**Background**
A farm-robotics integrator is setting up chemical-free weeding for one market garden. It needs a wheeled field gantry that straddles a planted bed, finds weeds with a camera and kills them with concentrated sunlight. The integrator will tune it on site and repair it with hand tools, so electrical and drive parts should be common and replaceable one by one.

**Goals**
- Deliver at least 40 W to the hot spot in full sun, with the sun up to 25° from overhead on any side.
- Place the spot within 10 mm of a chosen weed.
- At full outreach, sweep across at least 700 mm; cover 400 mm of row length from one stop.
- Drive along the bed at 3 m a minute.

**Constraints**
- One machine a year. It must be cheap.
- Beds are 800 mm wide, with firm, raked, level soil. Crops up to 200 mm tall must pass underneath while it drives.
- Overall width at most 1,600 mm, for the garden's paths. Mass at most 25 kg, so that two people can lift it.
- The frame must take a sideways push of 100 N at its top.
- Power comes from a grounded 120 V outlet (NEMA 5-15) up to 10 m away, with 150 W for everything on board.
- Used only in dry weather, watched by a person.
- An emergency stop within reach must cut every drive. Whenever power goes, the concentrated light must be blocked without anyone's help.
- The maker is a small prototype shop with metal and wood machines, printers and cutters, and outside suppliers for casting, moulding, forging, sheet work, springs, circuit boards and plating.

The designer's answer:

**What the sun asks for**

I start with the light. With 900 W/m² of direct sun and nine tenths passing through, 40 W needs 0.049 m². A mirror dish would do it, but its focus lies on the sun's side, so a second mirror must send the light down. A flat acrylic Fresnel lens focuses straight through to the soil and weighs 168 g. I take one of 300 mm diameter and 600 mm focal length, with a grooved field of 280 mm: 0.0616 m² × 900 × 0.9 = 50 W.

The lens must face the sun and stay about 600 mm from the weed. That takes roll and tilt to aim it, and lift, swing and reach to place it. A cross-slide inside the frame would be simpler, but the beams would shade the lens as the sun passes over. So the lens goes out in front on a boom, ahead of the front wheels. At full reach its centre is 1,276 mm ahead of the lift and 1,243 mm ahead of the swing axis.

**A frame for one bed**

Aluminium profile would work, but each sloping joint needs bought or machined brackets. Planed pine, 38 x 38 mm, is sawn, drilled in a jig and screwed, which suits one cheap machine. Two beams 1,143 mm long lie 38 mm apart with the lift between them. Lift, carriage, boom and head come to about 6.3 kg, or 62 N. Over 1,105 mm between legs that is 62 × 1.105 / 4 = 17 N m in the two beams. With the boom's 12 N m the front one takes up to (31 + 12 / 0.076) × 1.105 / 4 = 52 N m, about 6 MPa where C16 pine bears 16.

The legs splay 35.5° in front and 29.5° behind, giving a wheelbase of about 945 mm. With the boom out, the wrist and head's 1 kg hangs about 0.53 m ahead of the front wheels and pulls forward with 5 N m; the rest of the machine holds it down with some 90 N m.

A 100 N sideways push all but lifts the wheels on one side, so the two legs on the other take it at the foot, about 37 N in front and 63 N behind. Unbraced, a rear leg's top joint would have to take about 64 N m on one screw. Knee braces turn that into about 250 N along the brace. The front ones are set at 50° and 42°, the rear ones at 44°.

**Driving a bare rim**

At 70 mm/s a 643 mm wheel turns at only 2 rpm. A hub motor for that needs a large reducer. Instead a 30 rpm worm gearmotor carries a 45 mm rubber roller that runs in the well of a bare 27 inch bicycle rim, a further 14:1. The worm is also the brake. The motor sits on a sprung rocker, because rims run out and pick up soil. A 37 N spring with nearly twice the roller's lever presses it with about 65 N.

I count on 23 N a wheel, 46 N in all. Rolling on firm soil should take about 18 × 9.8 × 0.2 = 35 N. Mower wheels on plain bores carry the front. Nothing steers; the two motors run at different speeds.

**Carrying a long boom on one rod**

The lift is a bought 1,000 N actuator with 254 mm stroke. Its neck stands on two plywood boards across the beams, and a printed clamp below grips its tube, so it needs no new holes. It moves about 4.4 kg, or 43 N, so force is no problem; bending is. Head and extended rod pull with about 12 N m, before counting the boom's tail. The lift rod, 20 mm outside and 16 mm inside, has a section modulus of 464 mm³: 12,000 / 464 = 26 MPa. Right down, only 33 mm of it stays in the tube, putting over 300 N each on wiper and nut; the maker must confirm that they bear it.

The boom could hang on the swing servo's own output, but that would put the 12 N m into a small plastic case. I use a steel pivot in two 6901 bearings with centres 18 mm apart: 12,000 / 18 = 667 N on each. One aluminium block holds the bearings and clamps the lift rod, so no wood lies in that path. The servo only turns the boom, through a pin in a fork. With about 1.8 kg m² at full reach and a ramp of 25°/s², it needs 0.8 N m against 1 N m rated.

The fork's 0.2 mm of play at 24 mm radius becomes 5 mm each way at the lens. It lets the wood swell and spares the servo the weight. A spring must still be added to take it up.

Reach is a bought 150 N actuator with 762 mm stroke. Both actuators hold by their screws when unpowered.

**Wrist, lens and lid**

Roll and tilt are standard servos in routed pine blocks, with aluminium horns screwed to the next piece. The head hangs on their output bearings alone. I estimate 0.7 kg at 0.08 m from the roll axis, 0.55 N m against 1 N m rated. The arm is laser-cut plywood, tabbed and glued. The computer and camera ride at its tail and balance part of the lens.

The lid must shut when power is gone. A servo alone can't do that, so a torsion spring on its axis closes the lid with 0.4 N m shut and 0.7 N m open. The 284 mm card lid covers the 280 mm grooved field; the plain rim outside it doesn't focus.

**How it is made at one a year**

No piece justifies tooling. Timber is sawn and routed, flat plywood and card are laser-cut, brackets are lasered and folded, and the pivot, axles, hubs and bushes are turned. The nylon clamp, saddle, arbor and computer case are printed, and the stop box is printed in flame-retardant ABS. Wheels, actuators, servos and modules are bought.

**Power and cables**

A fixed cord with a residual-current plug feeds an enclosed 12 V, 12.5 A supply on the beams. A two-pole stop in the 12 V line cuts every drive. All loads together draw 11.9 A, 143 W. The swing servo and the head each have their own fuse and 5 V converters.

Cables go down behind the lift tube to the carriage. The reach harness hangs in five turns from four rings on the rod and opens as the rod runs out.

**Assembly and service**

Frame first, then wheels and drives. The lift drops between the beams with its boards and clamp already on. The pivot and boom go into the carriage top, the fork drops over its pin, and the carriage is clamped to the lift rod. Wrist and head follow, each servo centred before its horn goes on. The wheel motors, both actuators, the driver boards, the computer and three of the servos come off with screws, some of them after a turn of tape or a tie is cut. The lid servo is tied and also stuck down, and the small converters and light sensors are glued, so these have to be prised off.

**Check against the brief**

- 40 W at the spot: met by calculation, about 46 W, since the arm under the lens shades some 4 W of the 50.
- Sun 25° from overhead on any side: met. The wrist's 13° droop leaves 32° for sun from behind and 58° from ahead; roll gives 40° to each side.
- Spot within 10 mm: not shown. Fork play is 5 mm each way and the lift rod's play in its keyed tube adds about 6, past 10 together; lift and reach have no encoders. Springs must take up both plays before the test.
- 700 mm sweep: met, 2 × 1,243 × sin 20° = 850 mm at full reach, centred about 120 mm right of the boom's middle line. Of that, 703 mm lies over the bed with the sun overhead, but under 500 with it 25° to the left.
- 400 mm of row: met, 462 mm, but under 400 in rows over about 165 mm left of the bed's middle; for both, more swing to the left must be worked out. Only reach beyond 300 mm is used for work. Nearer in, the tail or open lid can hit the carriage or a brace, and only the control software prevents it, so a switch there must be added.
- 3 m a minute: met by gearing, about 4.2; grip on soil to be tested.
- 800 mm bed: met, 931 mm between the front axles' inner ends.
- 200 mm crop: met when driving with the lift raised and the head level. Without power the head sinks to about 320 mm below the boom. With the lift right down, that is some 50 mm above the soil and can press on the crop, so the wrist needs stops that hold it higher.
- Width 1,600 mm: met, 1,391 mm.
- Mass 25 kg: met, 18 kg estimated.
- 100 N push: met by calculation; 63 N × 0.66 m = 42 N m in a rear leg, under 7 MPa of the pine's 16 even where it is drilled.
- 120 V, 10 m: met, with a 15 m cord.
- 150 W: met through the control software, which never runs the lift and the wheels together. All loads at once would take 143 W at 12 V, which is about 165 W at the outlet if the supply is 87% efficient. The lift draws 3 A and the two wheel motors up to 3 A, so without either it is 8.9 A, 107 W at 12 V and about 123 W at the outlet. While the lift starts, at up to 6 A, the reach must rest, which gives 141 W.
- Stop, and light blocked without power: the stop is met, 0.88 m up and 245 mm in from the right side; closing the lid against its unpowered servo is to be tested. The lid is a whole disc, because even four 8 mm aiming holes would pass about 0.2 W and miss the brief. So the camera has to find the spot with the lid open, over bare soil, and the 10 mm test must be run that way.
- Dry weather: met. The vented supply and unsealed servos allow nothing more.
- Cheap: not costed; the parts must be priced before release.

design.py (build123d, millimetres) builds the pieces and their assembly, and ends with product, the parts list, where each made piece names the folder of its shop programs. Part 1 of 4:

FILE: design.py
"""Solar weeding gantry: a timber frame on four wheels that carries a Fresnel lens on lift, swing, reach, roll and tilt axes."""
from math import atan, cos, radians, sin, sqrt, tan
from typing import NamedTuple

from build123d import *


X, Y, Z = Vector(1, 0, 0), Vector(0, 1, 0), Vector(0, 0, 1)
LEFT, RIGHT = SIDES = (-1, 1)
FRONT, REAR = ENDS = (-1, 1)
STANDING = (Align.CENTER, Align.CENTER, Align.MIN)

# Pose
LIFT_OUT, SWING_ANGLE, REACH_OUT, ROLL_ANGLE, TILT_ANGLE = 160, -3, 12, 76, 33

# Frame
TIMBER, EASED = 38, 3
HALF = TIMBER / 2
BEAM_LENGTH, BEAM_Z = 1143, 877
BEAM_TOP, BEAM_FACE = BEAM_Z + TIMBER, TIMBER + HALF
LEG_X = BEAM_LENGTH / 2 - HALF
LEG_ANGLE = {FRONT: 35.5, REAR: 29.5}
LEG_LENGTH = {FRONT: 1008, REAR: 935}
APEX_SCREW_IN, LEG_SCREW_IN = 16, 25
RAIL_LENGTH, RAIL_Y, RAIL_Z = 762, -29, 375
BRACE_LENGTH = {FRONT: 600, REAR: 535}
BRACE_LAP, BRACE_TAIL, BRACE_FOOT_X = 8, 22, 546
BRACE_ANGLE = {(FRONT, LEFT): 50, (FRONT, RIGHT): 42, (REAR, LEFT): 44, (REAR, RIGHT): 44}
BRACE_SCREW_UP, SPOT_D, SPOT_DEPTH = 10, 10, 4

# Wheels and travel drive
RIM_R, RIM_WIDTH, RIM_WALL, BEAD_SEAT_R, BEAD_SEAT, WELL_R = 321.5, 22, 2, 315, 1.5, 313  # ISO 5775 rim 630 x 18
SPOKES, SPOKE_D, SPOKE_LEAD = 36, 2, 60
HUB_LENGTH, HUB_FLANGE_R, HUB_FLANGE_Z, HUB_CONE, HUB_AXLE_D, HUB_STUD = 104, 32, 33, 14, 10, 58
TYRE_R, TYRE_WIDTH, TYRE_SEAT_R, TREAD_DEPTH, TREAD_BLOCKS, MOWER_SPOKES = 89, 40, 64, 2, 30, 8
AXLE_D, AXLE_IN, AXLE_SHOULDER, AXLE_OUT, AXLE_THREAD = 12.7, 106, 43.5, 60, 10
AXLE_TIP_D, AXLE_TIP, AXLE_RELIEF_D, AXLE_RELIEF, AXLE_CHAMFER, AXLE_GROOVE_IN = 9.5, 15, 7.7, 3, 1, 6
AXLE_SEAT_D, AXLE_PIN_D, AXLE_PIN_LENGTH, MOWER_WHEEL_OUT = 13, 3, 24, 23  # the axle is set in epoxy up to its pin
STEEL, BEND_R = 2, 2
CHANNEL_UP, CHANNEL_DOWN, CHANNEL_DEPTH, CHANNEL_SCREW = 20, 58, 34, 44
BRACKET_WIDTH, BRACKET_RISE, BRACKET_WEB, BRACKET_TOE, BRACKET_HEEL, SHAFT_HOLE = 52, 34, 17, -35, 44, 12
ROCKER_PIVOT = (14, 31)  # near the tangent of the roller's contact, so that driving either way changes its pressure only a little
SHOULDER_D, SHOULDER_LENGTH, SHOULDER_THREAD, SHOULDER_STUD = 10, 40, 8, 13  # ISO 7379 shoulder screw
BUSH_D, BUSH_LENGTH, BUSH_FLANGE_D, BUSH_FLANGE, BUSH_CHAMFER, BUSH_SEAT_D = 12.9, 39.5, 18, 1, 0.3, 13
HOOK_AT, HOOK_HOLE, ANCHOR_DOWN = (22.5, -30), 3, 112
PULL_D, PULL_WIRE, PULL_FREE = 10, 1.2, 62  # the spring pulls 37 N and presses the roller with 65 N, or 76 N over 6 of soil
SCREW_EYE_R, SCREW_EYE_WIRE, SCREW_EYE_UP, SCREW_EYE_SHANK = 4.5, 3, 7, 16
GEARBOX_HOLES, GEARBOX_SHAFT_X = (33, 18), 7.5  # JGY-370 worm gearmotor face
SHAFT_D, SHAFT_FLAT, SHAFT_LENGTH = 6, 2.5, 18.5
ROLLER_R, ROLLER_WIDTH, ROLLER_BORE, ROLLER_SQUEEZE, ROLLER_BEHIND = 22.5, 12, 12, 1, 26
ROLLER_SEAT_D, COLLAR_D, COLLAR_LENGTH, ROLLER_CHAMFER = 14, 17, 9, 0.5  # the tyre's seat is knurled

# Lift actuator, packing and supply
LIFT_STROKE, LIFT_YAW, LIFT_LEAD, LIFT_WORM_RATIO = 254, 23, 4, 20
ROD_D = 20
LIFT_TUBE = (15, 23, 16)  # radius, depth and width of the limit switch keel
LIFT_TUBE_END, LIFT_TUBE_TOP, LIFT_ROD_LENGTH = -241, 54, 329.5
NECK_D, NECK_HEIGHT, GEAR_CASE_D, GEAR_CASE_TOP = 54, 42, 66, 108
LIFT_CLAMP_SIZE, LIFT_CLAMP_X, NECK_SCREW_AT, TUBE_PINCH_AT, TUBE_PINCH_GRIP, SLIT = (86, 37, 30), 11, (45, 10), (-23, -15), 24, 2
WORM_Y, WORM_Z, WORM_R, LIFT_CAN_D, LIFT_CAN = -27, 78, 6, 66, (-108, -18)
LIFT_SCREW_D, LIFT_BEARING_Z, NUT_LENGTH, SWITCH_LENGTH, EYE_D, EYE_IN = 12, 58, 25, 7.5, 6.4, 12
PACKING, LOWER_PACKING, LOWER_PACKING_X, UPPER_PACKING, UPPER_PACKING_YAW = 6, (175, 100), 15, (120, 150), 40
PACKING_SCREWS_AT = [(52, -TIMBER), (-52, TIMBER), (33, TIMBER)]
SUPPLY_SIZE, SUPPLY_X, SUPPLY_YAW = (97, 159, 38), 214, 7
TERMINAL_STRIP, TERMINAL_AT = (68, 12, 12), (0, SUPPLY_SIZE[1] / 2 - 8, 9)

# Stop box behind the rear beam
STOP_X, STOP_SIZE, STOP_WALL, STOP_PANEL, STOP_CORNER, STOP_EARS, STOP_EAR_Y = 450, (70, 40, 44), 2.4, 3, 4.5, 43, -12
STOP_LID_HOLES, STOP_PILOT = (STOP_SIZE[0] - 2 * STOP_CORNER, STOP_SIZE[1] - 2 * STOP_CORNER), 2.3
BUTTON_D, BUTTON_TRAVEL, SWITCH_DEPTH, SWITCH_TAB, SWITCH_TABS = 22, 4, 26, 6, (10, 9)  # IEC 60947-5-1 panel hole of 22.3
GROMMET_HOLE, GROMMET_Z, CORD_D = 10, 12, 6
PLUG_AT, PLUG_SIZE = (610, 650), (36, 70, 30)

# Carriage; heights are from the top of its floor
DECK_Z, CARRIAGE_WIDTH, CARRIAGE_FRONT, CARRIAGE_BACK = 425, 305, -135, 28
SLAT, BATTEN, STRIP, TOP_DEPTH = 12, 19, 9, 89
FRONT_SLAT_WIDTH, SERVO_SLAT_WIDTH, SLAT_GAP = 60, 50.5, 1
POST_X, POST_Y = CARRIAGE_WIDTH / 2 - HALF, CARRIAGE_BACK - TOP_DEPTH / 2
ROOF_Z = BATTEN + TIMBER
TOP_Z = ROOF_Z + TIMBER
SIDE_BATTEN_LENGTH = CARRIAGE_BACK - CARRIAGE_FRONT - TIMBER
SWING_Y, BOOM_Z = -33, 40
SADDLE_WIDTH, SADDLE_LENGTH, SADDLE_BASE, SADDLE_GAP, SADDLE_HOLES, SADDLE_SCREW_LENGTH = 42, 44, 19, 1, (33, 26), 35
DRIVE_PIN_R, DRIVE_PIN_D, DRIVE_PIN_LENGTH, FORK_SIZE, FORK_PLAY = 24, 5, 10, (10, 15, 7), 0.2
PIVOT_BLOCK_SIZE, PIVOT_BLOCK_NOSE, LIP, LIP_WIDTH, LEAD_IN, ROD_PINCH_X = (40, 69, 30), 16, 1.5, 1.5, 0.5, 15
BEARING_BORE, BEARING_D, BEARING_WIDTH, BEARING_RING_D, BEARING_GAP = 12, 24, 6, 15.8, 12  # two 6901 ball bearings
BEARING_SEAT_D, JOURNAL_D = BEARING_D - 0.01, BEARING_BORE - 0.01  # M7 and g6: the outer rings are pressed in, the swing screw clamps the inner ones
PIVOT_FLANGE_D, PIVOT_FLANGE, PIVOT_SHOULDER_D, PIVOT_SHORT, PIVOT_TAP, PIVOT_WASHER = 50, 3, 15, 0.3, 12, 1.2
DOWEL_D, DOWEL_LENGTH, CORNER_SCREW_X = 8, 40, 9
DRIVER_SIZE, DRIVER_HOLES, BOARD, STANDOFF = (84.5, 62), (78, 56), 1.6, 3
JUNCTION_SIZE, JUNCTION_HOLE_X, JUNCTION_CORNER = (81, 51), 36.5, 3
JUNCTION_SOCKETS = {"J1": (-30, -19.5), "J2": (6, -19.5), "J3": (28, -19.5), "J4": (28, 19.5)}  # 12 V in, swing servo, 12 V to the head, swing signal
GRID, GRID_COLUMNS, GRID_ROWS, GRID_HOLE = 2.54, 26, 5, 1
RINGS, RING_BORE, RING_WIRE, RING_EYE, RING_PITCH, SLACK_R = 4, 24, 3, 8, 18, 32  # the harness hangs from the rod in five turns
RING_DROP, RING_EYE_DROP = (RING_BORE - ROD_D) / 2 - 0.2, 21

# Reach actuator; lengths are from the nose of its tube toward its tail
REACH_STROKE, REACH_LEAD, REACH_GEAR_RATIO = 762, 3, 3
REACH_TUBE = (13, 17, 10)
REACH_TUBE_LENGTH, REACH_GUIDE, REACH_SOCKET, REACH_NOSE = 850, 46, 20, 188
REACH_SCREW_D, REACH_MOTOR_UP, REACH_CAN_D, REACH_CAN_LENGTH, REACH_GEARBOX = 10, 36, 38, 75, 36
REACH_EYE_IN, WRIST_PIN_LENGTH, WRIST_PIN_GROOVE, ROD_SEAT_D = 8, 32, 39, 20.2
REACH_CABLE_D, REACH_CABLE_AT, TUBE_TIES = 4, (0, 14.8), (700, 280)

# Standard servo face: 40 x 20 case, holes 48 x 10, 25-tooth spline of 5.9; heights are from under its ears
SERVO_LENGTH, SERVO_WIDTH, SERVO_OFFSET, SERVO_BELOW, SERVO_ABOVE = 40, 20, 10, 27, 10
SERVO_HOLES, EAR, EAR_SPAN, SPLINE_D, SPLINE_TEETH, SPLINE_TOP = (48, 10), 2.5, 54, 5.9, 25, 15.5
HORN_BASE, HORN_TOP, HORN_ARM, HORN_R, HORN_SCREW_R, ACCESS_D = 12, 17.5, 2.5, 16, 12.5, 6.5
POCKET_PLAY, POCKET_RELIEF_D, HOUSING_RELIEF_D = 0.3, 6, 8
BOOT_SIZE, BOOT_Z, LEAD_WELL_D, LEAD_WELL_OUT = (3, 6, 4), -23, 12, 1

# Wrist
PLATE, WRIST_LEFT, WRIST_RIGHT, WRIST_DROOP = 12, -24, 52, 13
ROLL_X, SERVO_UP = 27, HALF - SERVO_WIDTH / 2
TILT_BLOCK_LENGTH, TILT_Y = 72, -48
TAPE, TAPE_WIDTH, ARM_TAPE_Y, ARM_TIE_Y, WRIST_TIE_X = 0.2, 15, 76, 53, 48

# Lens head; from the tilt axis on the web's outer face
WEB, WEB_HEIGHT, WEB_FRONT, WEB_BACK, WEB_CREST = 6, 30, -329, 160, (-310, -41)
TAB, TABS_Y = 16, (94, 140)  # the web's tabs place the flanges while the glue sets
PLY, PAD_SIZE = 4, (34, 27)
ARM_TOP = WEB_HEIGHT / 2 + PLY
FLANGE_LEFT, FLANGE_RIGHT, FLANGE_FRONT, FLANGE_WAIST, FLANGE_BACK = -3, 59, -40, 63, 190
KEEL_RIGHT, KEEL_FRONT, KEEL_BACK = 37, 22, 200
HINGE_AT, HINGE_SKEW = (32, 32), 8
HINGE_Z = ARM_TOP + SERVO_WIDTH / 2
TIE_Y, TIE_WIDTH, TIE = -13, 3.6, 1
LENS_D, LENS, LENS_Y, FOCAL_LENGTH = 300, 2, -188, 600
GROOVES, GROOVE_PITCH, ACRYLIC_INDEX = 56, 2.5, 1.49
END_LEFT, END_RIGHT, END_Y, END_FLANGE = -111, 102, -354, 36
CLIP_WIDTH, CLIP_FOOT, CLIP_LIP, CLIP_HEIGHT, CLIP_ANGLE, CLIP_ROOM = 20, 12, 14, 9, 25, 1
CARD, LID_D = 2, 284  # the lid covers the grooved field and leaves the plain rim of the lens
LID_Z = ARM_TOP + CLIP_HEIGHT
RIB_HEIGHT, RIB_LENGTH, SPINE_TIP, SPINE_TAIL, DOUBLER_TIP, SLOT_PLAY = 24, 274, -330, 20, -48, 0.2
COIL_D, COIL_WIRE, COIL_TURNS, COIL_PITCH, COIL_START, COIL_PRELOAD = 34, 2, 9, 2.4, 12, 145  # shuts the lid with 0.4 to 0.7 N m
COIL_LEGS, COIL_LEG_ANGLE, COIL_TAIL_RISE, COIL_TIP, COIL_KNEE, COIL_BEND_R, COIL_SEAT = (27, 90), 48, 4.7, 11, 10, 4, (68, 122, 132)
KEEPER_LEFT, KEEPER_RIGHT, KEEPER_LENGTH = 65.5, 70, 30  # a finger on the ear keeps the spring's long leg on it
ARBOR_D, ARBOR_DRUM_D, ARBOR_LENGTH, ARBOR_HEAD, ARBOR_WALL = 14, 26, 38, 1.5, 2.5
CASE_SIZE, CASE_WALL, CASE_BOSS, CASE_Y = (92, 62, 27), 2, 9, 114
PI_SIZE, PI_CORNER, PI_HOLES, PI_EDGE = (85, 56, 1.4), (-43.5, -27.5), (58, 49), 3.5  # Raspberry Pi 3 B outline
PI_END_PORTS = [(10.25, 16, 21, 13.5), (29, 13.5, 17, 15.5), (47, 13.5, 17, 15.5)]  # place, width, depth, height
PI_SIDE_PORTS = [(10.6, 8, 6, 3), (32, 15, 11.5, 6), (53.5, 7, 13, 6)]
PI_HEADER, PI_CAMERA_PORT = (32.5, 52.5), (45, 11.5)
TRACKER_WIDTH, TRACKER_HEIGHT, TRACKER_Y, SENSOR_OUT, SENSOR_UP = 64, 108, 197, 14, 26
WEDGE_AT, WEDGE_SIZE, WEDGE_HEIGHT, CAMERA_ANGLE, CAMERA_HOLES = (19, 115.5), (30, 34), 16, 25, (12.5, 21)
CAMERA_SOCKET, PI_SOCKET_HEIGHT = (15.5, 0, -1.2), 5.5
RIBBON, RIBBON_WIDTH, RIBBON_R, RIBBON_FOLD, RIBBON_OUT, RIBBON_RISE = 0.3, 16, 11, 3, 52, 102
SERVO_CONVERTER_SIZE, PI_CONVERTER_SIZE, CONVERTER_AT = (25, 25, 10), (18, 18, 8), (14, 178)

# Nylon P-clamps for the cables
MAINS_BORE, HARNESS_BORE, WIRE_BORE = CORD_D, 6.4, 4.8
CLAMP_WIDTH, CLAMP_WALL, CLAMP_REACH, CLAMP_SCREW_SIZE = 9.5, 1, 10, (2.9, 19)

# Screws: clearance and pilot drills by diameter
CLEARANCE = {2.2: 2.4, 2.9: 3.2, 3: 3.4, 4: 4.5, 4.2: 4.5, 5: 5.5, 6: 6.6, 8: 8.4, 10: 10.5}
PILOT = {2.2: 1.5, 2.9: 2, 3: 2, 4: 2.6, 4.2: 2.8, 5: 3.3}
PITCH = {3: 0.5, 5: 0.8, 6: 1, 8: 1.25}


class Bore(NamedTuple):
    """A drilled hole in a piece's own coordinates; sink is the diameter of its countersink."""
    at: Vector
    along: Vector
    d: float
    depth: float
    sink: float = 0


def frame(origin, x_dir, z_dir):
    return Plane(origin, x_dir, z_dir).location


def aim(at, along):
    """The place of a screw whose head bears at `at` and whose shank points `along`."""
    return Plane(at, z_dir=-Vector(along)).location


def point(place, *at):
    return (place * Pos(*at)).position


def way(place, along):
    return point(place, *along) - place.position


def bores(piece, screws, d, depth, start=0, sink=0):
    """Holes on the axes of screws, beginning `start` below their heads."""
    own = [piece.inverse() * screw for screw in screws]
    return [Bore(point(s, 0, 0, -start), way(s, -Z), d, depth, sink) for s in own]


def sunk(piece, screws, d, thickness, head=2):
    return bores(piece, screws, CLEARANCE[d], thickness + 1, sink=head * d)


def pilots(piece, screws, d, length, start):
    return bores(piece, screws, PILOT[d], length - start + 1, start)


# Places on the frame
BEAM = {end: Pos(0, end * TIMBER, BEAM_Z + HALF) for end in ENDS}
APEX = {side: Pos(side * LEG_X, 0, BEAM_Z + HALF) * Rot(0, 90 - 90 * side, 0) for side in SIDES}
LEG = {(end, side): Pos(side * LEG_X, end * (BEAM_FACE - HALF / cos(radians(LEG_ANGLE[end]))), BEAM_Z) * Rot(end * LEG_ANGLE[end], 0, 0)
       for end in ENDS for side in SIDES}
RAIL = {side: Pos(side * (LEG_X - TIMBER), RAIL_Y, RAIL_Z) * Rot(0, 90 - 90 * side, 0) for side in SIDES}


def down_leg(end, height):
    return (BEAM_Z - height) / cos(radians(LEG_ANGLE[end]))


def outside_leg(end, side, down):
    """On a leg's outer face: z points outboard and y up the leg."""
    return LEG[end, side] * frame((side * HALF, 0, -down), side * Y, side * X)


def brace_place(end, side):
    """A brace lies on the sloping face of its legs; x runs from its top end to its foot."""
    slope = Pos(0, end * BEAM_FACE, BEAM_Z) * Rot(end * LEG_ANGLE[end], 0, 0)
    angle = radians(BRACE_ANGLE[end, side])
    top_x = BRACE_FOOT_X - (BRACE_LENGTH[end] - BRACE_TAIL) * cos(angle)
    return slope * frame((side * top_x, end * HALF, BRACE_LAP), (side * cos(angle), 0, -sin(angle)), end * Y)


def brace_top_screw(end, side):
    """Level, through the middle of the seat, its head in a spot face."""
    lean, angle = radians(LEG_ANGLE[end]), radians(BRACE_ANGLE[end, side])
    grip = (TIMBER - BRACE_SCREW_UP * sin(lean)) / cos(lean) - SPOT_DEPTH
    x = BRACE[end, side].position.X + side * HALF * sin(angle)
    return aim((x, end * (BEAM_FACE + grip), BEAM_Z + BRACE_SCREW_UP), -end * Y)


def pull_ends(side):
    """Where the wire of a roller spring's two loops lies: in the screw eye, and in the bracket's hole."""
    eye, hole = point(ANCHOR[side], 0, 0, SCREW_EYE_UP), point(BRACKET[side], -side * HOOK_AT[0], HOOK_AT[1], BRACKET_RISE + STEEL / 2)
    return eye + (hole - eye).normalized() * (SCREW_EYE_R - (SCREW_EYE_WIRE + PULL_WIRE) / 2), hole - way(ANCHOR[side], X) * (HOOK_HOLE - PULL_WIRE) / 4


BRACE = {key: brace_place(*key) for key in BRACE_ANGLE}
BRACE_SEAT = {(end, side): BRACE[end, side].inverse() * frame((BRACE[end, side].position.X, end * BEAM_FACE, BEAM_Z), X, -end * Y)
              for end, side in BRACE}
HUB_DOWN = down_leg(REAR, RIM_R)
ROLLER_CENTRES = WELL_R + ROLLER_R - ROLLER_SQUEEZE
STUB = {side: outside_leg(FRONT, side, down_leg(FRONT, TYRE_R)) for side in SIDES}
HUB = {side: outside_leg(REAR, side, HUB_DOWN) * Pos(0, 0, STEEL) for side in SIDES}
CHANNEL = {side: LEG[REAR, side] * frame((0, -HALF, -HUB_DOWN), X, Y) for side in SIDES}
DRIVE_FACE = {side: outside_leg(REAR, side, HUB_DOWN - sqrt(ROLLER_CENTRES**2 - ROLLER_BEHIND**2)) for side in SIDES}
ROCKER_FLOAT = (SHOULDER_LENGTH - BUSH_LENGTH) / 2
BRACKET = {side: DRIVE_FACE[side] * Pos(side * ROLLER_BEHIND, 0, BUSH_FLANGE + ROCKER_FLOAT) * Rot(0, 0, 90 * side) for side in SIDES}
ROCKER = {side: BRACKET[side] * Pos(-side * ROCKER_PIVOT[0], ROCKER_PIVOT[1]) for side in SIDES}
GEARMOTOR = {side: BRACKET[side] * Pos(0, 0, BRACKET_RISE) * Rot(0, 0, -90) for side in SIDES}
ROLLER_OUT = STEEL + HUB_LENGTH / 2 - BUSH_FLANGE - ROCKER_FLOAT - BRACKET_RISE
ROLLER = {side: GEARMOTOR[side] * Pos(0, 0, ROLLER_OUT - ROLLER_WIDTH / 2 - COLLAR_LENGTH) for side in SIDES}
ANCHOR = {side: DRIVE_FACE[side] * frame((0, -ANCHOR_DOWN, 0), (side * (ROLLER_BEHIND - HOOK_AT[1]), ANCHOR_DOWN - HOOK_AT[0], 0), Z) for side in SIDES}
PULL_ENDS = {side: pull_ends(side) for side in SIDES}
PULL = {side: frame(start, way(ANCHOR[side], Y), end - start) for side, (start, end) in PULL_ENDS.items()}
PULL_LENGTH = (PULL_ENDS[RIGHT][1] - PULL_ENDS[RIGHT][0]).length
GEARBOX_TAPS = [(GEARBOX_SHAFT_X + i * GEARBOX_HOLES[0] / 2, j * GEARBOX_HOLES[1] / 2) for i in SIDES for j in SIDES]
AXLE_PIN_Z = -TIMBER - AXLE_PIN_D / 2
LOWER_PACK = Pos(0, 0, BEAM_TOP)
UPPER_PACK = Pos(0, 0, BEAM_TOP + PACKING) * Rot(0, 0, UPPER_PACKING_YAW)
LIFT = Pos(0, 0, BEAM_TOP + 2 * PACKING) * Rot(0, 0, LIFT_YAW)
LIFT_WORM = LIFT * frame((0, WORM_Y, WORM_Z), Y, X)
LIFT_ROD = Pos(0, 0, DECK_Z + ROOF_Z + LIP) * Rot(0, 0, LIFT_YAW)
SUPPLY = Pos(SUPPLY_X, 0, BEAM_TOP) * Rot(0, 0, SUPPLY_YAW)
STOP = frame((STOP_X, BEAM_FACE, BEAM_Z + 4), X, Y)
STOP_FACE = STOP * Pos(0, 0, STOP_SIZE[2] + STOP_PANEL)
GROMMET = {side: STOP * frame((side * (STOP_SIZE[0] - STOP_WALL) / 2, 0, GROMMET_Z), Y, side * X) for side in SIDES}
PLUG = Pos(*PLUG_AT)

# Places on the carriage, boom, wrist and head
CARRIAGE = Pos(0, 0, DECK_Z)
SLAT_JOINT = SWING_Y + SERVO_OFFSET
FRONT_SLAT = CARRIAGE * Pos(0, CARRIAGE_FRONT + FRONT_SLAT_WIDTH / 2, -SLAT)
SERVO_SLAT = {end: CARRIAGE * Pos(0, SLAT_JOINT, -SLAT) * Rot(0, 0, 90 - 90 * end) for end in ENDS}
FRONT_BATTEN = CARRIAGE * Pos(0, CARRIAGE_FRONT + HALF, BATTEN / 2)
SLIDE_STRIP = FRONT_BATTEN * Pos(0, 0, BATTEN / 2)
SIDE_BATTEN = {side: CARRIAGE * Pos(side * POST_X, CARRIAGE_BACK - SIDE_BATTEN_LENGTH / 2, BATTEN / 2) for side in SIDES}
POST = {side: CARRIAGE * Pos(side * POST_X, POST_Y, BATTEN + HALF) for side in SIDES}
TOP_BLOCK = CARRIAGE * Pos(0, POST_Y, ROOF_Z + HALF)
DOWEL = {side: FRONT_BATTEN * aim((side * POST_X, HALF, 0), -Y) for side in SIDES}
PIVOT_BLOCK = CARRIAGE * Pos(0, SWING_Y, ROOF_Z)
PIVOT_BLOCK_BACK = PIVOT_BLOCK_SIZE[1] - PIVOT_BLOCK_NOSE
SWING_BEARINGS = [PIVOT_BLOCK * Pos(0, 0, LIP + k * (BEARING_WIDTH + BEARING_GAP)) for k in (0, 1)]
UPPER_DRIVER = CARRIAGE * frame((53, CARRIAGE_BACK - TOP_DEPTH - STANDOFF, TOP_Z - 4), X, -Y)
LOWER_DRIVER = CARRIAGE * frame((68, CARRIAGE_FRONT - STANDOFF, -SLAT / 2 - DRIVER_HOLES[1] / 2), X, -Y)
JUNCTION = CARRIAGE * frame((-88, CARRIAGE_FRONT - STANDOFF, -SLAT / 2), X, -Y)
SWING_SERVO = CARRIAGE * frame((0, SWING_Y, 0), Y, Z)
BOOM = CARRIAGE * Pos(0, SWING_Y, 0) * Rot(0, 0, SWING_ANGLE)
PIVOT_Z = BOOM_Z + REACH_TUBE[0]
PIVOT_SHOULDER = ROOF_Z + LIP - PIVOT_Z
PIVOT_LENGTH = PIVOT_SHOULDER + 2 * BEARING_WIDTH + BEARING_GAP - PIVOT_SHORT
SWING_ARM = BOOM * Rot(0, 0, 180)
REACH = BOOM * frame((0, -SADDLE_LENGTH / 2, BOOM_Z), -Z, Y)
REACH_MOTOR = REACH * Pos(-REACH_MOTOR_UP, 0, REACH_TUBE_LENGTH)
REACH_ROD = REACH * Pos(0, 0, -REACH_NOSE - REACH_OUT)
REACH_ROD_LENGTH = REACH_NOSE + REACH_TUBE_LENGTH - 9
WRIST = BOOM * Pos(0, -SADDLE_LENGTH / 2 - REACH_NOSE - REACH_OUT, BOOM_Z)
WRIST_PIN_IN = PLATE - EYE_D / 2
RING = [WRIST * Pos(0, k * RING_PITCH, 0) for k in range(1, RINGS + 1)]
ROLL_BLOCK = WRIST * Pos(0, -PLATE, 0) * Rot(WRIST_DROOP, 0, 0)
ROLL_SEAT = frame((ROLL_X, -TIMBER, SERVO_UP), -X, -Y)
ROLL_SERVO = ROLL_BLOCK * ROLL_SEAT
TILT_BLOCK = ROLL_BLOCK * Pos(ROLL_X, -TIMBER - HORN_TOP, SERVO_UP) * Rot(0, ROLL_ANGLE, 0)
TILT_SEAT = frame((HALF, TILT_Y, SERVO_UP), Y, X)
TILT_SERVO = TILT_BLOCK * TILT_SEAT
HEAD = TILT_BLOCK * Pos(HALF + HORN_TOP + WEB, TILT_Y, SERVO_UP) * Rot(TILT_ANGLE, 0, 0)
ARM_WEB, HORN_PAD = HEAD * frame((0, 0, 0), Y, X), HEAD * frame((-WEB, 0, 0), Y, X)
SKEW = Pos(*HINGE_AT) * Rot(0, 0, HINGE_SKEW)
HINGE = HEAD * SKEW
LID_SERVO = HINGE * frame((-HORN_TOP, 0, HINGE_Z), -Y, X)
SPINE = HINGE * frame((0, 0, HINGE_Z), Y, X)
DOUBLER = SPINE * Pos(0, 0, PLY)
COIL = SPINE * Rot(0, 0, -90 - COIL_LEG_ANGLE) * Pos(0, 0, COIL_START)
COIL_R, COIL_WRAP = (COIL_D - COIL_WIRE) / 2, COIL_TURNS + (COIL_LEG_ANGLE + COIL_TAIL_RISE) / 360
COIL_TAIL = SPINE * Rot(0, 0, COIL_TAIL_RISE) * Pos(COIL_KNEE, -COIL_R, COIL_START + COIL_PITCH * COIL_WRAP) * Rot(0, -HINGE_SKEW, 0)
COIL_REST = point(COIL_TAIL, COIL_SEAT[1] - (HEAD.inverse() * COIL_TAIL).position.Y, 0, 0)  # where the rising leg bears on its ear
RIB_BASE = LID_Z + CARD - HINGE_Z
LENS_AXIS = HINGE * Pos(PLY / 2, LENS_Y, 0)
END_PIECE = HINGE * Pos((END_LEFT + END_RIGHT) / 2, END_Y, 0)
TAIL_X = (FLANGE_LEFT + FLANGE_RIGHT) / 2
CASE = HEAD * Pos(TAIL_X, CASE_Y, ARM_TOP) * Rot(0, 0, 90)
PI = CASE * Pos(*PI_CORNER, CASE_BOSS)
PI_HOLES_AT = [(PI_EDGE + i * PI_HOLES[0], PI_EDGE + j * PI_HOLES[1]) for i in (0, 1) for j in (0, 1)]
TRACKER = HEAD * Pos(TAIL_X, TRACKER_Y, ARM_TOP)
WEDGE = HEAD * Pos(*WEDGE_AT, -ARM_TOP)
CAMERA = WEDGE * Pos(0, 0, -WEDGE_HEIGHT) * Rot(180 - CAMERA_ANGLE, 0, 0) * Pos(0, 0, STANDOFF)
SPLITTER = HEAD * frame((0, 146, 0), Y, -X)
SERVO_CONVERTER, PI_CONVERTER = HEAD * Pos(*CONVERTER_AT, -WEB_HEIGHT / 2), HEAD * frame((*CONVERTER_AT, WEB_HEIGHT / 2), X, -Z)
SERVOS = [SWING_SERVO, ROLL_SERVO, TILT_SERVO, LID_SERVO]
HORNS = [place * Rot(0, 0, 45) for place in
         (TILT_BLOCK * frame((0, HORN_TOP, 0), X, -Y), HORN_PAD * Pos(0, 0, -HORN_TOP), SPINE * Pos(0, 0, -HORN_TOP))]
EAR_HOLES = [(SERVO_OFFSET + i * SERVO_HOLES[0] / 2, j * SERVO_HOLES[1] / 2) for i in SIDES for j in SIDES]

# Cable clamps by what they hold, with their bores: the screw is at the origin, the loop toward x, and the cable runs along y
CLAMPS = {
    "mains at supply": (frame((252, BEAM_FACE, BEAM_Z + 16), Z, Y), MAINS_BORE),
    "mains at top": (LEG[REAR, RIGHT] * frame((-4, HALF, -80), X, Y), MAINS_BORE),
    "mains on leg": (LEG[REAR, RIGHT] * frame((-4, HALF, -500), X, Y), MAINS_BORE),
    "mains at foot": (LEG[REAR, RIGHT] * frame((-4, HALF, -850), X, Y), MAINS_BORE),
    "feed at supply": (frame((285, BEAM_FACE, BEAM_Z + HALF), -Z, Y), MAINS_BORE),
    "feed at box": (frame((515, BEAM_FACE, BEAM_Z + 15), -Z, Y), MAINS_BORE),
    "pairs at box": (frame((380, BEAM_FACE, BEAM_Z + 15), -Z, Y), HARNESS_BORE),
    "low voltage": (frame((90, BEAM_FACE, BEAM_Z + HALF), X, Y), HARNESS_BORE),
    "carriage left": (TOP_BLOCK * frame((-105, TOP_DEPTH / 2, 0), Z, Y), HARNESS_BORE),
    "carriage right": (TOP_BLOCK * frame((105, TOP_DEPTH / 2, 0), Z, Y), HARNESS_BORE),
    "harness at carriage": (CARRIAGE * frame((0, CARRIAGE_FRONT + 28, -SLAT), -X, -Z), HARNESS_BORE),
    "harness at wrist": (ROLL_BLOCK * frame((WRIST_LEFT, -10, -6), Z, -X), HARNESS_BORE),
    "left motor": (BRACE[REAR, LEFT] * frame((170, 0, HALF), -Y, Z), WIRE_BORE),
    "right motor": (BRACE[REAR, RIGHT] * frame((170, 0, HALF), -Y, Z), WIRE_BORE),
    "lift motor": (FRONT_SLAT * frame((CARRIAGE_WIDTH / 2, -11, SLAT / 2), -Y, X), WIRE_BORE)}

# Places of the screws
CLAMP_SCREW = {name: place * Pos(0, 0, 2 * CLAMP_WALL) for name, (place, _) in CLAMPS.items()}
APEX_SCREW = {side: aim((side * (BEAM_LENGTH / 2 - APEX_SCREW_IN), -BEAM_FACE, BEAM_Z + HALF), Y) for side in SIDES}
LEG_SCREW = {(end, side): aim((side * (BEAM_LENGTH / 2 - LEG_SCREW_IN), end * (TIMBER + 5), BEAM_TOP), -Z) for end, side in LEG}
RAIL_SCREW = {(end, side): LEG[end, side] * aim((-side * BEAM_FACE, 0, -down_leg(end, RAIL_Z)), side * X) for end, side in LEG}
FOOT_SCREW = {(end, side): BRACE[end, side] * Pos(BRACE_LENGTH[end] - BRACE_TAIL, 0, HALF) for end, side in BRACE}
SEAT_SCREW = {key: brace_top_screw(*key) for key in BRACE}
CHANNEL_SCREWS = {side: [CHANNEL[side] * aim((0, CHANNEL_SCREW, -STEEL), Z)] for side in SIDES}
STOP_SCREWS = [STOP * Pos(side * STOP_EARS, STOP_EAR_Y, STOP_PANEL) for side in SIDES]
BOX_SCREWS = [STOP_FACE * Pos(i * STOP_LID_HOLES[0] / 2, j * STOP_LID_HOLES[1] / 2, 0) for i in SIDES for j in SIDES]
PACKING_SCREWS = [Pos(x, y, BEAM_TOP + 2 * PACKING) for x, y in PACKING_SCREWS_AT]
NECK_SCREWS = [Pos(NECK_SCREW_AT[0], end * NECK_SCREW_AT[1], BEAM_TOP + 2 * PACKING) for end in ENDS]
TUBE_PINCH = LOWER_PACK * frame((TUBE_PINCH_AT[0], -TUBE_PINCH_GRIP / 2, TUBE_PINCH_AT[1]), X, -Y)
SUPPLY_SCREW = {end: SUPPLY * aim((0, end * TIMBER, -TIMBER), Z) for end in ENDS}
STRIP_SCREWS = [SLIDE_STRIP * Pos(x, y, STRIP) for x, y in ((-137, -7), (-121, 7), (10, 7), (121, 7), (137, -7))]
NOSE_SCREWS = [FRONT_BATTEN * aim((side * 90, 0, -BATTEN / 2 - SLAT), Z) for side in SIDES]
CORNER_SCREW = {(side, k): CARRIAGE * aim((side * POST_X + k * CORNER_SCREW_X, CARRIAGE_FRONT + FRONT_SLAT_WIDTH - 9, -SLAT), Z) for side in SIDES for k in SIDES}
FLOOR_SCREW = {(end, side): CARRIAGE * aim((side * POST_X, SLAT_JOINT + end * 16, -SLAT), Z) for end in ENDS for side in SIDES}
ROOF_SCREW = {(end, side): TOP_BLOCK * Pos(side * POST_X, end * 30, HALF) for end in ENDS for side in SIDES}
EYE_SCREW = PIVOT_BLOCK * aim((0, PIVOT_BLOCK_BACK, LIP + EYE_IN), -Y)
ROD_PINCH = PIVOT_BLOCK * aim((ROD_PINCH_X, PIVOT_BLOCK_BACK, PIVOT_BLOCK_SIZE[2] / 2), -Y)
UPPER_SCREWS = [UPPER_DRIVER * Pos(side * DRIVER_HOLES[0] / 2, -DRIVER_HOLES[1] / 2, BOARD) for side in SIDES]
LOWER_SCREWS = [LOWER_DRIVER * Pos(side * DRIVER_HOLES[0] / 2, DRIVER_HOLES[1] / 2, BOARD) for side in SIDES]
JUNCTION_SCREWS = [JUNCTION * Pos(side * JUNCTION_HOLE_X, 0, BOARD) for side in SIDES]
BOARD_SCREWS = UPPER_SCREWS + LOWER_SCREWS + JUNCTION_SCREWS
SADDLE_SCREWS = [BOOM * aim((i * SADDLE_HOLES[0] / 2, j * SADDLE_HOLES[1] / 2, PIVOT_Z + PIVOT_FLANGE - SADDLE_SCREW_LENGTH), Z) for i in SIDES for j in SIDES]
PLATE_SCREWS = [WRIST * aim((x, 0, z), -Y) for x, z in ((20, -10), (40, -10), (-14, 10))]
EAR_SCREWS = [[servo * Pos(x, y, EAR) for x, y in EAR_HOLES] for servo in SERVOS[:3]]
HORN_SCREWS = [[horn * Rot(0, 0, 90 * k) * aim((HORN_SCREW_R, 0, HORN_TOP - HORN_ARM), Z) for k in range(4)] for horn in HORNS]
PI_SCREWS = [PI * Pos(x, y, PI_SIZE[2]) for x, y in PI_HOLES_AT]
CAMERA_SCREWS = [CAMERA * Pos(i * CAMERA_HOLES[0] / 2, j * CAMERA_HOLES[1] / 2, 1) for i in SIDES for j in SIDES]


def clamp_pilots(piece, *names):
    return pilots(piece, [CLAMP_SCREW[name] for name in names], *CLAMP_SCREW_SIZE, 2 * CLAMP_WALL)


def beam_holes(end):
    beam, apex = BEAM[end], APEX_SCREW.values()
    holes = sunk(beam, [LEG_SCREW[end, side] for side in SIDES], 4, TIMBER) + bores(beam, [SUPPLY_SCREW[end]], CLEARANCE[4], TIMBER + 1)
    holes += pilots(beam, [s for s in PACKING_SCREWS if s.position.Y * end > 0], 4, 45, 2 * PACKING)
    for screw in (SEAT_SCREW[end, side] for side in SIDES):
        holes += pilots(beam, [screw], 4, 60, abs(screw.position.Y) - BEAM_FACE)
    if end == FRONT:
        return holes + sunk(beam, apex, 5, TIMBER)
    holes += clamp_pilots(beam, "mains at supply", "feed at supply", "feed at box", "pairs at box", "low voltage")
    return holes + pilots(beam, apex, 5, 100, 2 * TIMBER) + pilots(beam, STOP_SCREWS, 4.2, 25, STOP_PANEL)


def leg_holes(end, side):
    leg = LEG[end, side]
    holes = pilots(leg, [LEG_SCREW[end, side], RAIL_SCREW[end, side], FOOT_SCREW[end, side]], 4, 70, TIMBER)
    if end == FRONT:
        return holes + bores(leg, [STUB[side] * aim((0, 0, -TIMBER), Z)], AXLE_SEAT_D, TIMBER + 1, sink=AXLE_D + 1)
    holes += bores(leg, [HUB[side]], CLEARANCE[10], TIMBER + 1, STEEL) + bores(leg, [ROCKER[side]], BUSH_SEAT_D, TIMBER + 1, BUSH_FLANGE + ROCKER_FLOAT)
    holes += pilots(leg, CHANNEL_SCREWS[side], 4.2, 25, STEEL) + pilots(leg, [ANCHOR[side]], SCREW_EYE_WIRE, SCREW_EYE_SHANK, 0)
    return holes if side == LEFT else holes + clamp_pilots(leg, "mains at top", "mains on leg", "mains at foot")


def brace_holes(end, side):
    holes = sunk(BRACE[end, side], [FOOT_SCREW[end, side], SEAT_SCREW[end, side]], 4, TIMBER)
    return holes if end == FRONT else holes + clamp_pilots(BRACE[end, side], "left motor" if side == LEFT else "right motor")


APEX_HOLES = bores(APEX[RIGHT], [APEX_SCREW[RIGHT]], CLEARANCE[5], TIMBER + 1, TIMBER)
RAIL_HOLES = sunk(RAIL[RIGHT], [RAIL_SCREW[end, RIGHT] for end in ENDS], 4, TIMBER)
LOWER_PACKING_HOLES = bores(LOWER_PACK, PACKING_SCREWS + NECK_SCREWS, CLEARANCE[4], PACKING + 1, PACKING)
UPPER_PACKING_HOLES = sunk(UPPER_PACK, PACKING_SCREWS + NECK_SCREWS, 4, PACKING)
FRONT_SLAT_HOLES = (sunk(FRONT_SLAT, [*NOSE_SCREWS, *CORNER_SCREW.values()], 4, SLAT)
                    + pilots(FRONT_SLAT, LOWER_SCREWS + JUNCTION_SCREWS, 2.9, 16, BOARD + STANDOFF)
                    + clamp_pilots(FRONT_SLAT, "harness at carriage", "lift motor"))
SERVO_SLAT_HOLES = (sunk(SERVO_SLAT[REAR], [FLOOR_SCREW[REAR, side] for side in SIDES], 4, SLAT)
                    + pilots(SERVO_SLAT[REAR], EAR_SCREWS[0][2:], 2.2, 9.5, EAR))
SLIDE_STRIP_HOLES = sunk(SLIDE_STRIP, STRIP_SCREWS, 4, STRIP)
FRONT_BATTEN_HOLES = (pilots(FRONT_BATTEN, STRIP_SCREWS, 4, 25, STRIP) + pilots(FRONT_BATTEN, NOSE_SCREWS, 4, 25, SLAT)
                      + bores(FRONT_BATTEN, DOWEL.values(), DOWEL_D, DOWEL_LENGTH / 2 + 1)
                      + pilots(FRONT_BATTEN, [CLAMP_SCREW["harness at carriage"]], *CLAMP_SCREW_SIZE, 2 * CLAMP_WALL + SLAT))
SIDE_BATTEN_HOLES = (pilots(SIDE_BATTEN[RIGHT], [CORNER_SCREW[RIGHT, k] for k in SIDES], 4, 25, SLAT)
                     + bores(SIDE_BATTEN[RIGHT], [DOWEL[RIGHT] * Rot(180, 0, 0)], DOWEL_D, DOWEL_LENGTH / 2 + 1)
                     + bores(SIDE_BATTEN[RIGHT], [FLOOR_SCREW[end, RIGHT] for end in ENDS], CLEARANCE[4], BATTEN + 1, SLAT))
POST_HOLES = (pilots(POST[RIGHT], [FLOOR_SCREW[end, RIGHT] for end in ENDS], 4, 60, SLAT + BATTEN)
              + pilots(POST[RIGHT], [ROOF_SCREW[end, RIGHT] for end in ENDS], 4, 60, TIMBER))
TOP_BLOCK_HOLES = ([Bore(Vector(0, -POST_Y, HALF), -Z, ROD_D + 1, TIMBER - PIVOT_BLOCK_SIZE[2] + 1, ROD_D + 3)] + sunk(TOP_BLOCK, ROOF_SCREW.values(), 4, TIMBER)
                   + pilots(TOP_BLOCK, UPPER_SCREWS, 2.9, 13, BOARD + STANDOFF) + clamp_pilots(TOP_BLOCK, "carriage left", "carriage right"))
JAW = PIVOT_BLOCK_BACK + SWING_Y
PIVOT_BLOCK_HOLES = bores(PIVOT_BLOCK, [EYE_SCREW], CLEARANCE[6], JAW) + bores(PIVOT_BLOCK, [ROD_PINCH], CLEARANCE[5], JAW)
PIVOT_BLOCK_TAPS = bores(PIVOT_BLOCK, [EYE_SCREW], 6, 45) + bores(PIVOT_BLOCK, [ROD_PINCH], 5, 33)
PIVOT_TAPS = [Bore(Z * PIVOT_LENGTH, -Z, 5, PIVOT_TAP)] + bores(BOOM * Pos(0, 0, PIVOT_Z), SADDLE_SCREWS, 3, PIVOT_FLANGE + 2, SADDLE_SCREW_LENGTH - PIVOT_FLANGE)
ROD_PLATE_HOLES = sunk(WRIST, PLATE_SCREWS, 3, PLATE)
ROLL_BLOCK_HOLES = pilots(ROLL_BLOCK, PLATE_SCREWS, 3, 30, PLATE) + pilots(ROLL_BLOCK, EAR_SCREWS[1], 2.2, 16, EAR) + clamp_pilots(ROLL_BLOCK, "harness at wrist")
ROD_END_SOCKET = REACH_EYE_IN - EYE_D / 2
TILT_BLOCK_HOLES = ([Bore(Vector(0, 0, 0), -Y, ACCESS_D, TILT_BLOCK_LENGTH + 1)]  # way for the horn screw's driver
                    + pilots(TILT_BLOCK, HORN_SCREWS[0], 2.2, 16, HORN_ARM) + pilots(TILT_BLOCK, EAR_SCREWS[2], 2.2, 16, EAR))
HORN_PAD_HOLES = bores(HORN_PAD, HORN_SCREWS[1], PILOT[2.2], WEB + 1, HORN_ARM)
ARM_WEB_HOLES = bores(ARM_WEB, HORN_SCREWS[1], PILOT[2.2], WEB + 1, HORN_ARM + WEB)
SPINE_HOLES = bores(SPINE, HORN_SCREWS[2], PILOT[2.2], PLY + 1, HORN_ARM) + bores(SPINE, [COIL * aim((COIL_R, -COIL_LEGS[0], -COIL_START), Z)], COIL_WIRE + SLOT_PLAY, PLY + 1)
WEDGE_HOLES = pilots(WEDGE, CAMERA_SCREWS, 2.2, 9.5, 1 + STANDOFF)


def drill(holes):
    """Cuts drilled holes, with their points and countersinks, in the part being built."""
    for hole in holes:
        r = hole.d / 2
        with Locations(Plane(hole.at, z_dir=hole.along)):
            Cylinder(r, hole.depth, align=STANDING, mode=Mode.SUBTRACT)
            with Locations((0, 0, hole.depth)):
                Cone(r, 0, 0.6 * r, align=STANDING, mode=Mode.SUBTRACT)
            if hole.sink:
                Cone(hole.sink / 2, 0, hole.sink / 2, align=STANDING, mode=Mode.SUBTRACT)


def core_hole(hole):
    """What the tap drill leaves, three pitches deeper than the thread."""
    return hole._replace(d=hole.d - PITCH[hole.d], depth=hole.depth + 3 * PITCH[hole.d])


def tap(holes):
    for hole in holes:
        drill([core_hole(hole)])
        barrel(hole.d, 0, hole.depth, plane=Plane(hole.at, z_dir=hole.along), mode=Mode.SUBTRACT)


def barrel(d, z0, z1, at=(0, 0), plane=Plane.XY, mode=Mode.ADD):
    with Locations(plane.location * Pos(*at, z0)):
        Cylinder(d / 2, z1 - z0, align=STANDING, mode=mode)


def block(size, at, mode=Mode.ADD):
    with Locations(at):
        Box(*size, align=STANDING, mode=mode)


def screw_heads(places, d):
    """The cross-recessed heads of a bought unit's own screws."""
    with Locations(places):
        Cylinder(d / 2, d / 3, align=STANDING)
        with Locations((0, 0, d / 3)), PolarLocations(0, 2, angular_range=180):
            Box(d / 2, d / 8, d / 3, mode=Mode.SUBTRACT)


def timber(plane, width, height, length, holes):
    """A square-cut length of planed timber with eased edges, centred on its origin."""
    with BuildPart() as part:
        with BuildSketch(plane):
            RectangleRounded(width, height, EASED)
        extrude(amount=length / 2, both=True)
        drill(holes)
    return part.part


def panel(length, width, thickness, holes=()):
    with BuildPart() as part:
        with BuildSketch():
            Rectangle(length, width)
        extrude(amount=thickness)
        drill(holes)
    return part.part


def make_ring(bore, d, thickness):
    """A washer, spacer, sealed bearing or roller tyre."""
    with BuildPart() as part:
        barrel(d, 0, thickness)
        Hole(bore / 2)
    return part.part


def tube_section(radius, depth, width, grow=0.0):
    """An actuator's cover tube with the keel that houses its limit switches."""
    with BuildSketch() as section:
        Circle(radius + grow)
        with Locations((depth / 2, 0)):
            RectangleRounded(depth + 2 * grow, width + 2 * grow, 2 + max(grow, 0))
    return section.sketch


def spline_section():
    with BuildSketch() as section:
        Polygon(*[Vector(SPLINE_D / 2 - 0.3 * (k % 2), 0).rotate(Axis.Z, 180 * k / SPLINE_TEETH) for k in range(2 * SPLINE_TEETH)], align=None)
    return section.sketch


# ---- Frame

def make_beam(end):
    return timber(Plane.YZ, TIMBER, TIMBER, BEAM_LENGTH, beam_holes(end))


def make_apex_block():
    return timber(Plane.XY, TIMBER, TIMBER, TIMBER, APEX_HOLES)


def make_leg(end, side):
    with BuildPart() as part:
        with BuildSketch(Plane.XY.offset(-LEG_LENGTH[end])):
            RectangleRounded(TIMBER, TIMBER, EASED)
        extrude(amount=LEG_LENGTH[end] + TIMBER)
        split(bisect_by=Plane.XY.rotated((-end * LEG_ANGLE[end], 0, 0)), keep=Keep.BOTTOM)
        drill(leg_holes(end, side))
    return part.part


def make_rail():
    return timber(Plane.XZ, TIMBER, TIMBER, RAIL_LENGTH, RAIL_HOLES)


def make_brace(end, side):
    with BuildPart() as part:
        with BuildSketch(Plane.YZ):
            RectangleRounded(TIMBER, TIMBER, EASED)
        extrude(amount=BRACE_LENGTH[end])
        split(bisect_by=Plane(BRACE_SEAT[end, side]), keep=Keep.BOTTOM)  # seat against the beam
        barrel(SPOT_D, 0, TIMBER, plane=Plane(BRACE[end, side].inverse() * SEAT_SCREW[end, side]), mode=Mode.SUBTRACT)
        drill(brace_holes(end, side))
    return part.part


def make_lower_packing():
    with BuildPart() as part:
        block((*LOWER_PACKING, PACKING), (LOWER_PACKING_X, 0, 0))
        extrude(tube_section(*LIFT_TUBE, 0.4).rotate(Axis.Z, LIFT_YAW), PACKING, mode=Mode.SUBTRACT)
        drill(LOWER_PACKING_HOLES)
    return part.part


def make_upper_packing():
    with BuildPart() as part:
        block((*UPPER_PACKING, PACKING), (0, 0, 0))
        extrude(tube_section(*LIFT_TUBE, 0.4).rotate(Axis.Z, LIFT_YAW - UPPER_PACKING_YAW), PACKING, mode=Mode.SUBTRACT)
        drill(UPPER_PACKING_HOLES)
    return part.part


def make_lift_clamp():  # grips the lift tube under the packing, between the beams
    length, width, height = LIFT_CLAMP_SIZE
    pinch = Plane(LOWER_PACK.inverse() * TUBE_PINCH)
    with BuildPart() as part:
        with BuildSketch():
            with Locations((LIFT_CLAMP_X, 0)):
                RectangleRounded(length, width, 4)
            add(tube_section(*LIFT_TUBE).rotate(Axis.Z, LIFT_YAW), mode=Mode.SUBTRACT)
        extrude(amount=-height)
        chamfer(part.faces().sort_by(Axis.Z)[-1].inner_wires()[0].edges(), LEAD_IN)
        block((length, SLIT, height), (-length / 2, 0, -height), Mode.SUBTRACT)
        barrel(CLEARANCE[4], -width, 0, plane=pinch, mode=Mode.SUBTRACT)
        barrel(8, 0, width, plane=pinch, mode=Mode.SUBTRACT)
        with BuildSketch(pinch.offset(-TUBE_PINCH_GRIP)):
            RegularPolygon(3.6, 6, major_radius=False)
        extrude(amount=-width, mode=Mode.SUBTRACT)
        drill(bores(LOWER_PACK, NECK_SCREWS, 3.2, 20, 2 * PACKING))
    return part.part

# ---- Wheels and travel drive

def make_hub_bracket():
    with BuildPart() as part:
        middle, length = (CHANNEL_DOWN - CHANNEL_UP) / 2, CHANNEL_UP + CHANNEL_DOWN
        block((TIMBER + 2 * STEEL, length, CHANNEL_DEPTH + STEEL), (0, middle, -STEEL))
        block((TIMBER, length, CHANNEL_DEPTH), (0, middle, 0), Mode.SUBTRACT)
        fillet(part.edges().filter_by(Axis.Y).group_by(Axis.Z)[1], BEND_R)
        fillet(part.edges().filter_by(Axis.Y).group_by(Axis.Z)[0], BEND_R + STEEL)
        barrel(CLEARANCE[10], -TIMBER, TIMBER, (0, HALF), Plane.YZ, Mode.SUBTRACT)
        barrel(CLEARANCE[4.2], -STEEL, 0, (0, CHANNEL_SCREW), mode=Mode.SUBTRACT)
    return part.part


def motor_face_holes():
    with BuildSketch() as holes:
        Circle(SHAFT_HOLE / 2)
        with Locations([(y, -x) for x, y in GEARBOX_TAPS]):
            Circle(CLEARANCE[3] / 2)
        with Locations([(side * HOOK_AT[0], HOOK_AT[1]) for side in SIDES]):
            Circle(HOOK_HOLE / 2)
    return holes.sketch


def make_motor_bracket():
    """A rocker that serves either side: the lower hole of each pair takes the pivot and the spring."""
    top, back = BRACKET_RISE + STEEL, BRACKET_WEB + STEEL
    inner, outer = [(back, STEEL), (BRACKET_WEB, BRACKET_RISE)], [(BRACKET_WEB, 0), (back, top)]
    with BuildPart() as part:
        with BuildSketch(Plane.YZ) as section:
            Polygon(outer[0], (BRACKET_HEEL, 0), (BRACKET_HEEL, STEEL), inner[0], outer[1], (BRACKET_TOE, top), (BRACKET_TOE, BRACKET_RISE), inner[1], align=None)
            for corners, radius in ((outer, BEND_R + STEEL), (inner, BEND_R)):
                fillet([section.vertices().sort_by_distance(corner)[0] for corner in corners], radius)
        extrude(amount=BRACKET_WIDTH / 2, both=True)
        with BuildSketch():
            add(motor_face_holes())
            with Locations([(side * ROCKER_PIVOT[0], ROCKER_PIVOT[1]) for side in SIDES]):
                Circle(CLEARANCE[SHOULDER_THREAD] / 2)
        extrude(amount=top, mode=Mode.SUBTRACT)
    return part.part


def make_rocker_bush():
    with BuildPart() as part:
        barrel(BUSH_FLANGE_D, 0, BUSH_FLANGE)
        barrel(BUSH_D, 0, BUSH_LENGTH)
        Hole(SHOULDER_D / 2)
        rims = part.edges().filter_by(GeomType.CIRCLE).group_by(Axis.Z)
        chamfer(rims[0] + rims[-1], BUSH_CHAMFER)
    return part.part


def make_shoulder_screw():
    with BuildPart() as part:
        barrel(SHOULDER_THREAD, 0, SHOULDER_STUD)
        chamfer(part.edges().sort_by(Axis.Z)[-1], 0.6)
        barrel(SHOULDER_D - 0.04, -SHOULDER_LENGTH, 0)
        barrel(16, -SHOULDER_LENGTH - 7, -SHOULDER_LENGTH)
        with BuildSketch(part.faces().sort_by(Axis.Z)[0]):
            RegularPolygon(2.5, 6, major_radius=False)
        extrude(amount=-4, mode=Mode.SUBTRACT)
    return part.part


def make_roller_spring():  # the coils are drawn as a tube between the crossed loops
    r = (PULL_D - PULL_WIRE) / 2
    with BuildPart() as part:
        barrel(PULL_D, 1.6 * r, PULL_LENGTH - 1.6 * r)
        Hole(PULL_D / 2 - PULL_WIRE)
        with Locations(frame((0, 0, r), X, Y), frame((0, 0, PULL_LENGTH - r), Y, X)):
            Torus(r, PULL_WIRE / 2)
    return part.part


def make_screw_eye():
    with BuildPart() as part:
        barrel(SCREW_EYE_WIRE, -SCREW_EYE_SHANK, SCREW_EYE_UP - SCREW_EYE_R)
        chamfer(part.edges().sort_by(Axis.Z)[0], 1.2)
        with Locations(frame((0, 0, SCREW_EYE_UP), X, Y)):
            Torus(SCREW_EYE_R, SCREW_EYE_WIRE / 2 - 0.02)
    return part.part


def make_gearmotor():
    with BuildPart() as part:
        with BuildSketch():
            with Locations((8, 0)):
                RectangleRounded(46, 32, 3)
        extrude(amount=-25)
        barrel(24.4, 31, 62, (0, -12.5), Plane.YZ)
        barrel(7, 62, 64, (0, -12.5), Plane.YZ)
        barrel(10, 0, 1.5)
        barrel(SHAFT_D + 0.05, -20, 1.5, mode=Mode.SUBTRACT)
        barrel(18, -12.1, -5.9, mode=Mode.SUBTRACT)
        for at in GEARBOX_TAPS:
            barrel(3, -8, 0, at, mode=Mode.SUBTRACT)
    return part.part


def make_gearmotor_shaft():
    with BuildPart() as part:
        barrel(SHAFT_D - 0.03, -19.9, SHAFT_LENGTH)
        chamfer(part.edges().sort_by(Axis.Z)[-1], 0.3)
        barrel(17, -12, -6)
        block((2, SHAFT_D, SHAFT_LENGTH), (-SHAFT_FLAT - 1, 0, 4), Mode.SUBTRACT)
    return part.part


def make_roller_hub():
    with BuildPart() as part:
        barrel(COLLAR_D, 0, COLLAR_LENGTH)
        barrel(ROLLER_SEAT_D, 0, COLLAR_LENGTH + ROLLER_WIDTH)
        Hole(SHAFT_D / 2)
        rims = part.edges().filter_by(GeomType.CIRCLE).group_by(Axis.Z)
        chamfer(rims[0] + rims[-1], ROLLER_CHAMFER)
        barrel(4, -COLLAR_D, 0, (0, COLLAR_LENGTH / 2), Plane.YZ, Mode.SUBTRACT)
    return part.part


def make_bicycle_wheel():
    floor, edge, shell = WELL_R, RIM_WIDTH / 2, HUB_LENGTH / 2 - HUB_CONE - 0.05
    wall = edge - RIM_WALL
    with BuildPart() as part:
        with BuildSketch(Plane.XZ):
            Polygon((floor - 3, 0), (floor, 0), (floor, wall - BEAD_SEAT - 0.5), (BEAD_SEAT_R, wall - BEAD_SEAT), (BEAD_SEAT_R, wall), (RIM_R, wall), (RIM_R, edge),
                    (floor - 1, edge), (floor - 3, 5), align=None)
            Polygon((5.05, 0), (9, 0), (9, 22), (16, 28), (16, HUB_FLANGE_Z - 2), (HUB_FLANGE_R, HUB_FLANGE_Z - 2), (HUB_FLANGE_R, HUB_FLANGE_Z + 2),
                    (16, HUB_FLANGE_Z + 2), (16, shell), (5.05, shell), align=None)
            mirror(about=Plane.XZ)
        revolve(axis=Axis.Z)
        spokes = []
        for k in range(SPOKES):  # laced three cross, to each flange in turn
            angle = 360 * k / SPOKES
            nipple = Vector(floor - 2, 0, 0).rotate(Axis.Z, angle + 5)
            elbow = Vector(HUB_FLANGE_R - 4, 0, SIDES[k % 2] * HUB_FLANGE_Z).rotate(Axis.Z, angle + 5 + SIDES[k // 2 % 2] * SPOKE_LEAD)
            along = Plane(nipple, z_dir=elbow - nipple)
            spokes.append(Solid.make_cylinder(SPOKE_D / 2, (elbow - nipple).length, along) + Solid.make_cylinder(SPOKE_D, 13, along))
        add(spokes)
    return part.part


def make_bicycle_axle():
    with BuildPart() as part:
        barrel(HUB_AXLE_D, -HUB_STUD, HUB_LENGTH + 18)
        for z in (0, HUB_LENGTH - HUB_CONE):
            barrel(18, z, z + HUB_CONE)
    return part.part


def make_mower_tyre():
    edge = TYRE_WIDTH / 2
    with BuildPart() as part:
        barrel(2 * (TYRE_R - TREAD_DEPTH), -edge, edge)
        with BuildSketch(*[Plane(Rot(0, 0, 360 * (k + row / 2 + 0.25) / TREAD_BLOCKS) * frame((TYRE_R - 4, 0, 9 * row), Y, X))
                           for row in range(-2, 3) for k in range(TREAD_BLOCKS)]):
            RegularPolygon(7.5, 4)
        extrude(amount=5)
        with BuildSketch(Plane.XZ) as section:
            with Locations(((TYRE_R + TYRE_SEAT_R) / 2, 0)):
                Rectangle(TYRE_R - TYRE_SEAT_R, TYRE_WIDTH)
            chamfer(section.vertices().group_by(Axis.X)[-1], 4)
        revolve(axis=Axis.Z, mode=Mode.INTERSECT)
    return part.part


def make_mower_hub():
    edge = TYRE_WIDTH / 2
    with BuildPart() as part:
        with BuildSketch(Plane.XZ):
            Polygon((0, 0), (TYRE_SEAT_R, 0), (TYRE_SEAT_R, edge - 1), (TYRE_SEAT_R - 4, edge - 1), (TYRE_SEAT_R - 6, 1.5), (14, 1.5), (12, edge), (0, edge), align=None)
            mirror(about=Plane.XZ)
        revolve(axis=Axis.Z)
        with PolarLocations(TYRE_SEAT_R / 2 + 3, MOWER_SPOKES, 10):
            Box(TYRE_SEAT_R - 10, 4, TYRE_WIDTH - 6)
        Hole(AXLE_D / 2 + 0.1)
    return part.part


def make_front_axle():
    r, tip, crest, relief, c = AXLE_D / 2, AXLE_TIP_D / 2, AXLE_THREAD / 2, AXLE_RELIEF_D / 2, AXLE_CHAMFER
    with BuildPart() as part:
        with BuildSketch(Plane.XZ):
            Polygon((0, -AXLE_IN), (tip - c, -AXLE_IN), (tip, c - AXLE_IN), (tip, AXLE_TIP - AXLE_IN), (r, AXLE_TIP - AXLE_IN + r - tip), (r, AXLE_SHOULDER),
                    (relief, AXLE_SHOULDER), (relief, AXLE_SHOULDER + AXLE_RELIEF), (crest, AXLE_SHOULDER + AXLE_RELIEF), (crest, AXLE_OUT - c),
                    (crest - c, AXLE_OUT), (0, AXLE_OUT), align=None)
        revolve(axis=Axis.Z)
        with BuildSketch(Plane.XY.offset(AXLE_GROOVE_IN - AXLE_IN)):
            Circle(r)
            Circle(relief, mode=Mode.SUBTRACT)
        extrude(amount=AXLE_RELIEF, mode=Mode.SUBTRACT)
        barrel(AXLE_PIN_D, -AXLE_D, AXLE_D, (0, AXLE_PIN_Z), Plane.YZ, Mode.SUBTRACT)
    return part.part


def make_spring_pin(d, length):
    with BuildPart() as part:
        Cylinder(d / 2, length)
        chamfer(part.edges().filter_by(GeomType.CIRCLE), 0.1 * d)
        Hole(0.3 * d)
    return part.part
